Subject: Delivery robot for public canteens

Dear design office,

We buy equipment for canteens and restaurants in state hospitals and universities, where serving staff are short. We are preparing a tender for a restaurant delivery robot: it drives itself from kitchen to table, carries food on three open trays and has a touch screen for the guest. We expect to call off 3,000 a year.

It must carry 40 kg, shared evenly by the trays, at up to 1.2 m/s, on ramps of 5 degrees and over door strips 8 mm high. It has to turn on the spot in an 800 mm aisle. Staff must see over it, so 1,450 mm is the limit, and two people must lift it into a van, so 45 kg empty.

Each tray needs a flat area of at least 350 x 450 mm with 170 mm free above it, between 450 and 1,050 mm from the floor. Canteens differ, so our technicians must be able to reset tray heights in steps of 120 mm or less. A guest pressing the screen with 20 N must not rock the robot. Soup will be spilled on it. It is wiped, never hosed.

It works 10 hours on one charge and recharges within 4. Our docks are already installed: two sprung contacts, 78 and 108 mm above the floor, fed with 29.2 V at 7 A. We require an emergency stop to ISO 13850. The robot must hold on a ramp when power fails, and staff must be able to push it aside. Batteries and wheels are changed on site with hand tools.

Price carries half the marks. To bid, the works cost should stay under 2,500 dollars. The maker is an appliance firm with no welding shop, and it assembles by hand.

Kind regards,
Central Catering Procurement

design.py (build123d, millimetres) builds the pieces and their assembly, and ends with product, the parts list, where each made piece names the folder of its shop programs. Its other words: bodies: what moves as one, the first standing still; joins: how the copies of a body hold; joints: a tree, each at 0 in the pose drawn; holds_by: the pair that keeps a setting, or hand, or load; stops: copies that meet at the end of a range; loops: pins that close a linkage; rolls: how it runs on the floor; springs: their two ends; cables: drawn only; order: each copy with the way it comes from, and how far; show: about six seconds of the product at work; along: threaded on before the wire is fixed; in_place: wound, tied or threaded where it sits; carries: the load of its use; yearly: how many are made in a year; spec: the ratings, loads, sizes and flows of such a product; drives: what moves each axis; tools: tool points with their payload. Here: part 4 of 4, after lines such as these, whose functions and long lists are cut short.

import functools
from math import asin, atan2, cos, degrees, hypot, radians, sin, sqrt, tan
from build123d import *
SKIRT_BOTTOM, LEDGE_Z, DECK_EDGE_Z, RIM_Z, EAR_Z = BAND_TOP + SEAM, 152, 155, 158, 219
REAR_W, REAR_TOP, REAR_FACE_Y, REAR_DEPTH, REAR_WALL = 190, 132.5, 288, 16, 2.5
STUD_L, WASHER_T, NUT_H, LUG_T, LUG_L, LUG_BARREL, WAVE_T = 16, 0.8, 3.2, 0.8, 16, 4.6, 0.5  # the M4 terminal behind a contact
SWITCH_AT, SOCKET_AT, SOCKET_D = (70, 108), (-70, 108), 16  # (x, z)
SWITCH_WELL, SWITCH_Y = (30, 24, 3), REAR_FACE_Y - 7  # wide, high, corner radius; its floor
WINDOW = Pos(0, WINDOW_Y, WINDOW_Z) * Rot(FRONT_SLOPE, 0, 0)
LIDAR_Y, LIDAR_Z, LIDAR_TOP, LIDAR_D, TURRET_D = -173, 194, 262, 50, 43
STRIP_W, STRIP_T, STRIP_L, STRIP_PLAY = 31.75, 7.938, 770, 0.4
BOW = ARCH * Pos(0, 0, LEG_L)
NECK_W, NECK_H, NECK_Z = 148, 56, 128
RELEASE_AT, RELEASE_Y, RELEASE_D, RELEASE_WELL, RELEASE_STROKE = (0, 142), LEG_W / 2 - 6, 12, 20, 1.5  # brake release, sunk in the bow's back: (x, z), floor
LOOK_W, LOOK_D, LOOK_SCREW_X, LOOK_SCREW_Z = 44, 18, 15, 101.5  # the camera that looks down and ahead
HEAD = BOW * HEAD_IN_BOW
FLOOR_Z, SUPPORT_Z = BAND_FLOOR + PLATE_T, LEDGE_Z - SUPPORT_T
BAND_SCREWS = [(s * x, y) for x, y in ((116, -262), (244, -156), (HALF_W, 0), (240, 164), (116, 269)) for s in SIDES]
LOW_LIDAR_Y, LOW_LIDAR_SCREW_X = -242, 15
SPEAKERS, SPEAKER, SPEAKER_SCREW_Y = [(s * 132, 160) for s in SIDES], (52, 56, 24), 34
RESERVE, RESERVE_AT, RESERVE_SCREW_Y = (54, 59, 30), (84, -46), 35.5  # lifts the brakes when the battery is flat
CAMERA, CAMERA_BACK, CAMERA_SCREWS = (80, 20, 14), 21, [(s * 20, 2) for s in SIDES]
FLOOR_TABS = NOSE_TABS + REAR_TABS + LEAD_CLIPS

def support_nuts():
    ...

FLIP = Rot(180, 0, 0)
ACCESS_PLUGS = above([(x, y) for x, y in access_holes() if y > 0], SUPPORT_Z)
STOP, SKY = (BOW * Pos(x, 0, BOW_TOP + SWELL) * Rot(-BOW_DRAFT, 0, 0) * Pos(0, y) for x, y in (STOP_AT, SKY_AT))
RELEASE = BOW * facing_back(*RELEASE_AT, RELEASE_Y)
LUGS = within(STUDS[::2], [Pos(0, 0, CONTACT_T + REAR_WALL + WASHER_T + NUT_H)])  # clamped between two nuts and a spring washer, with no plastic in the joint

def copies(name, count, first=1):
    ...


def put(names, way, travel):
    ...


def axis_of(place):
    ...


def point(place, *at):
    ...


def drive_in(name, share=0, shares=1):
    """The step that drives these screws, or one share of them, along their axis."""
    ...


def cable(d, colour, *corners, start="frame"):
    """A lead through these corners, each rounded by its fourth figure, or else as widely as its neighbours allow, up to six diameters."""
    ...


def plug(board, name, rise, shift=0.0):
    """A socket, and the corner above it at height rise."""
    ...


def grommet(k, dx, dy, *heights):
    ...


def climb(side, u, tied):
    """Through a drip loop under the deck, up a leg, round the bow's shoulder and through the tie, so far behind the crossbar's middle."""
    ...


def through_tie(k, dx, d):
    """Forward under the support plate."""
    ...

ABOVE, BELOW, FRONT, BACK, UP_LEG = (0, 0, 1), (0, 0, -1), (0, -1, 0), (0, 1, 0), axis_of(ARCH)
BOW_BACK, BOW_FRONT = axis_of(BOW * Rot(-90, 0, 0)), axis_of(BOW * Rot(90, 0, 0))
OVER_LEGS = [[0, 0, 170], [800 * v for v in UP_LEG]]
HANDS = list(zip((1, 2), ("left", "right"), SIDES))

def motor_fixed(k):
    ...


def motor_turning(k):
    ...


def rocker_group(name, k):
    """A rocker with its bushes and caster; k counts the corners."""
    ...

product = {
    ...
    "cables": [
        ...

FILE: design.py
        *[cable(2.5, "black", *plug("driver", f"{hand} motor", 136, s * 6), (s * 110, -92, 136), *through_tie(k - 1, s * 6.4, 2.5)[::-1], (s * 110, 84, 132), (s * 100, 140, 114),
                *plug("power", f"{hand} brake", 114)[::-1]) for k, hand, s in HANDS],
        *[cable(3, colour, point(lug, -LUG_L, 0, 2), point(lug, -LUG_L - 22, 0, 2), point(lug, -LUG_L - 22, 0, 42), *plug("power", "dock", lug.position.Z - 6, dx)[::-1])
          for colour, dx, lug in (("red", -2.5, LUGS[1]), ("black", 2.5, LUGS[0]))],
        cable(5, "black", (SOCKET_AT[0], REAR_FACE_Y - 14, SOCKET_AT[1]), (SOCKET_AT[0], 244, SOCKET_AT[1]), (10, 228, 92), *plug("power", "socket", 92)[::-1]),
        cable(3.5, "red", (SWITCH_AT[0], SWITCH_Y - 17.1, SWITCH_AT[1]), (SWITCH_AT[0], 246, SWITCH_AT[1]), *plug("power", "switch", SWITCH_AT[1])[::-1]),
        cable(3.5, "yellow", *plug("power", "stop", 124), *grommet(1, 6, 5, 124, 178), *climb(1, 6, 10), point(STOP, 0, 0, -50), point(STOP, 0, 0, -26)),
        cable(2.2, "yellow", point(RELEASE, RELEASE_D / 2, 0, -15), point(RELEASE, 20, 0, -15), point(RELEASE, 20, 15, -15), point(STOP, -5, 0, -37), point(STOP, -5, 0, -26)),
        cable(3.5, "red", *plug("power", "head", 118), *grommet(1, 4, -5, 118, 178), *climb(1, 0, 6), point(BOW, 26, 36, 122), point(BOW, 4, 24, NECK_Z),
              point(HEAD, 4, 0, -32), point(HEAD, 4, 0, -13)),
        cable(3.8, "blue", *plug("computer", "head", 186), *climb(-1, 0, 6), point(BOW, -26, 36, 122), point(BOW, -4, 24, NECK_Z), point(HEAD, -4, 0, -32), point(HEAD, -4, 0, -13)),
        cable(2.5, "black", point(SKY, 0, 0, -22), point(SKY, 0, 0, -38), point(BOW, 0, 20, NECK_Z + 5), point(HEAD, 0, 3, -30), point(HEAD, 0, 3, -13)),
        cable(2, "black", point(BOW, 0, -LOOK_D, LOOK_SCREW_Z + 3), point(BOW, 0, -42, LOOK_SCREW_Z + 6), point(HEAD, 0, -3, -36), point(HEAD, 0, -3, -13)),
        cable(3.8, "red", *plug("power", "computer", 100), *grommet(2, 3, -6, 100, 190), *plug("computer", "supply", 190)[::-1]),
        cable(3, "red", *plug("power", "controller", 92), *grommet(2, 4, 5, 92, 186), *plug("controller", "supply", 186)[::-1]),
        cable(3, "red", *plug("power", "amplifier", 84), *grommet(2, -7, 0, 84, 196), *plug("amplifier", "supply", 196)[::-1]),
        cable(3, "red", *plug("power", "reserve", 100), *grommet(1, -3, -8, 100, 174), (92, 24, 174), (92, RESERVE_AT[1] + RESERVE[1] / 2, 174)),
        cable(3, "green", *plug("controller", "bus", 184), *grommet(1, -6, 0, 184, 130), (104, 84, 130), *through_tie(0, 0, 3), (104, -88, 130), *plug("driver", "bus", 130)[::-1]),
        cable(3, "grey", *plug("computer", "controller", 182), *plug("controller", "computer", 182)[::-1]),
        cable(3, "grey", *plug("computer", "audio", 182), *plug("amplifier", "audio", 182)[::-1]),
        cable(3, "black", (0, LIDAR_Y, LIDAR_Z), (0, LIDAR_Y, 172), (52, LIDAR_Y + 22, 172), *plug("computer", "deck lidar", 188)[::-1]),
        cable(3, "black", (0, LOW_LIDAR_Y, FLOOR_Z + 44), (0, LOW_LIDAR_Y, 136), *grommet(0, -8, 0, 136, 186), *plug("computer", "low lidar", 186)[::-1]),
        cable(3.5, "black", point(WINDOW, CAMERA[0] / 2, 0, -13), point(WINDOW, 68, 0, -13), (68, -130, 182), *plug("computer", "camera", 184)[::-1]),
        *[cable(2.5, "black", *plug("amplifier", f"{hand} speaker", z), (x - s * 18, -25, z), (x - s * 18, 100, 168), (x - s * 18, y - SPEAKER[1] / 2, 168))
          for (k, hand, s), (x, y), z in zip(HANDS, SPEAKERS, (194, 180))],
        *[cable(1.2, "grey", *plug("computer", f"{hand} antenna", 199), (x, y - 18, 194), (x, y - 18, LEDGE_Z + SPEAKER[2] + 1)) for (k, hand, s), (x, y) in zip(HANDS, SPEAKERS)],
    ],
    # Service: the battery and the castors come out from below, and a hand reaches the fuses and the driver's plugs through the battery's hatch. Deck and skirt
    # carry no wire; with the level plugs out they slide up the legs and lay the boards and the reserve battery open. Holes in the support plate then pass a driver to the screws of nose,
    # rear panel, lead clips, motor driver and power board, and with the lower trays off the motors lift out. The bow's rear half uncovers the head's leads.
    # The holes over the power board are plugged again after service.
    "order": [
        {"put": ["Bottom plate-1"]},
        put(copies("Tab standoff", len(FLOOR_TABS)) + copies("Power standoff", 6), BELOW, 30),
        *[step for k in range(1, 5) for step in (
            {"group": f"fork {k}", "steps": [{"put": [f"Pivot fork-{k}"]}, put(copies("Fork dowel", 2, 2 * k - 1), BELOW, 15)]}, put(f"@fork {k}", ABOVE, 70))],
        drive_in("Fork screw"), put(copies("Damper stand", 2), ABOVE, 70), drive_in("Stand screw"),
        put(copies("Stop post", 2), ABOVE, 70), drive_in("Droop buffer screw"), put(copies("Droop buffer", 2), ABOVE, 120), put(copies("Droop spring", 2), ABOVE, 120),
        *[step for k, hand, s in HANDS for step in (
            rocker_group(f"Rocker-{k}", k), rocker_group(f"Rear rocker-{k}", k + 2),
            {"group": f"{hand} linkage", "steps": [{"put": [f"@arm {k + 2}"]}, put(f"Link roller-{k}", (s, 0, 0), 30), put(f"@arm {k}", ABOVE, 40), put(f"Link pin-{k}", (s, 0, 0), 70)]},
            put(f"@{hand} linkage", ABOVE, 160), put([f"Pivot pin-{k}", f"Pivot pin-{k + 2}"], (-s, 0, 0), 55), put([f"Pin clip-{k}", f"Pin clip-{k + 2}"], ABOVE, 25),
            put([f"Damper {part}-{k}" for part in ("sleeve", "body", "rod")], (-s, 0, 0), 30), drive_in("Damper screw", k - 1, 2), put(f"Link clip-{k}", ABOVE, 25),
            put(motor_fixed(k) + motor_turning(k), ABOVE, 160), put(f"Axle cap-{k}", ABOVE, 70), drive_in("Cap screw", k - 1, 2))],
        put(copies("Bump buffer", 2), ABOVE, 60), put(copies("Bump spring", 2), ABOVE, 70), put(copies("Wheel guard", 4), ABOVE, 120), drive_in("Guard screw"),
        {"group": "strap", "steps": [{"put": ["Battery strap-1"]}, put("Battery pad-2", BELOW, 115)]}, put("@strap", ABOVE, 130), drive_in("Strap screw"),
        put(["Motor driver-1", "Power board-1", "Low lidar-1", *copies("Post", 4)], ABOVE, 130),
        drive_in("Driver screw"), drive_in("Power board screw"), drive_in("Low lidar screw"), drive_in("Post screw"),

        *[step for k, hand, s in HANDS for step in (
            {"group": f"{hand} leg", "steps": [{"put": [f"Leg-{k}"]}, put(f"Nut strip-{k}", [-v for v in UP_LEG], STRIP_L + 10), put(f"Arch foot-{k}", [-v for v in UP_LEG], 20),
                                               drive_in("Leg screw", k - 1, 2)]},
            put(f"@{hand} leg", ABOVE, 150))],
        drive_in("Foot screw"),
        put("Lower band-1", BELOW, 60),
        *[step for k in range(1, len(BAND_SCREWS) + 1) for step in (
            {"group": f"band screw {k}", "steps": [{"put": [f"Band screw-{k}"]}, put(f"Band washer-{k}", ABOVE, 12)]}, put(f"@band screw {k}", BELOW, 12))],
        {"group": "rear panel", "steps": [
            {"put": ["Rear panel-1"]},
            *[step for k in (1, 2) for step in ({"group": f"contact {k}", "steps": [{"put": [f"Dock contact-{k}"]}, put(copies("Contact stud", 2, 2 * k - 1), BACK, 15)]},
                                                put(f"@contact {k}", BACK, 15))],
            *[put(names, FRONT, 25) for names in (copies("Contact washer", 4), copies("Contact nut", 4), copies("Ring terminal", 2), copies("Spring washer", 2), copies("Contact nut", 2, 5))],
            put("Charging socket-1", BACK, 20), put("Socket nut-1", FRONT, 25), put("Main switch-1", BACK, 30)]},
        put("@rear panel", BACK, 45), put("Nose-1", FRONT, 150), put(copies("Lead clip", 2), ABOVE, 40), drive_in("Tab screw"),
        {"group": "support", "steps": [
            {"put": ["Support plate-1"]}, put(copies("Support nut", len(support_nuts())) + copies("Board standoff", 12), BELOW, 12),
            put(copies("Grommet", 3) + copies("Access plug", len(ACCESS_PLUGS)) + copies("Upper standoff", 2), ABOVE, 25),
            put(["Computer-1", "Motion controller-1", "Amplifier-1", "Speaker-1", "Speaker-2", "Reserve battery-1"], ABOVE, 20),
            drive_in("Board screw"), drive_in("Speaker screw"), drive_in("Reserve screw"),
            put(["Cooler-1", *copies("Antenna", 2)], ABOVE, 20),
            {"group": "lidar", "steps": [{"put": ["Lidar bracket-1"]}, put("Deck lidar-1", ABOVE, 10), drive_in("Deck lidar screw")]}, put("@lidar", ABOVE, 40),
            {"group": "camera", "steps": [{"put": ["Camera bracket-1"]}, put("Depth camera-1", axis_of(WINDOW), 10), drive_in("Depth camera screw")]}, put("@camera", ABOVE, 40),
            drive_in("Sensor bracket screw")]},
        {"put": ["@support"], "path": OVER_LEGS}, put(copies("Stop washer", 2), ABOVE, 40), drive_in("Bump buffer screw"),
        drive_in("Support screw"), drive_in("Upper tab screw"), {"put": copies("Base tie", 2), "in_place": "tied"},
        {"put": ["Skirt-1"], "path": OVER_LEGS}, drive_in("Skirt screw"),
        *[put(f"Flank marker-{k}", (s, 0, 0), 15) for k, hand, s in HANDS],
        {"group": "deck", "steps": [{"put": ["Deck-1"]}, put("Sensor panel-1", axis_of(WINDOW), 20), put("Camera window-1", axis_of(WINDOW), 20)]},
        put("@deck", UP_LEG, 950), drive_in("Deck screw"), put("Lidar seal-1", ABOVE, 50), put(["Lidar collar-1", "Service cover-1"], ABOVE, 60),
        {"group": "crossbar", "steps": [
            {"put": ["Crossbar-1"]}, put("Tray camera-1", BOW_FRONT, 35), drive_in("Tray camera screw"),
            {"group": "head bracket", "steps": [{"put": ["Head bracket-1"]}, put(copies("Head nut", 4), axis_of(HEAD * FLIP), 5)]},
            put("@head bracket", BOW_FRONT, 35), drive_in("Head bracket screw")]},
        put("@crossbar", UP_LEG, 20), drive_in("Crossbar screw"), {"put": copies("Bow tie", 2), "in_place": "tied"},
        put("Bow front-1", BOW_FRONT, 90),
        {"group": "bow rear", "steps": [{"put": ["Bow rear-1"]}, put(["Stop switch-1", "Stop button-1"], axis_of(STOP), 35), put("Ceiling camera-1", axis_of(SKY), 35),
                                        {"put": copies("Panel nut", 2), "path": [[-26 * v for v in axis_of(STOP)], [85 * v for v in BOW_FRONT]]},
                                        put(["Release switch-1", "Release button-1"], BOW_BACK, 30), put("Release nut-1", BOW_FRONT, 85)]},
        put("@bow rear", BOW_BACK, 80), drive_in("Bow screw"),
        put("Head back-1", axis_of(HEAD), 30), drive_in("Head screw"),
        {"group": "screen", "steps": [{"put": ["Head bezel-1"]}, put("Display-1", axis_of(HEAD), 20)]}, put("@screen", axis_of(HEAD), 20), drive_in("Bezel screw"),
        *[step for k, hand, s in HANDS for step in (
            put(copies(f"{hand.title()} tray bracket", 3) + copies("Level plug", 4, 4 * k - 3), (-s, 0, 0), 20), drive_in("Tray bracket screw", k - 1, 2))],
        *[step for k in (3, 2, 1) for step in ({"put": [f"Tray-{k}"], "path": [[0, 0, 58], [0, -560, 0]]}, drive_in("Tray screw", k - 1, 3),
                                               {"put": [f"Tray mat-{k}"], "path": [[0, 0, 30], [0, -540, 0]]})],
        put("Battery-1", BELOW, 130),
        {"group": "bay", "steps": [{"put": ["Battery bay-1"]}, put("Battery pad-1", ABOVE, 40)]}, put("@bay", BELOW, 50), drive_in("Bay screw"),
    ],
    "show": [
        {"move": {"roll": 900}, "seconds": 2.5},
        {"move": {f"caster swivel {k}": 180 for k in range(1, 5)}, "seconds": 1},
        {"move": {"roll": 0}, "seconds": 2.5},
    ],
    "spec": {"size": [535, 580, 1290], "grams": 40600, "volts": 25.6, "watts": 50, "run_hours": 10},
}
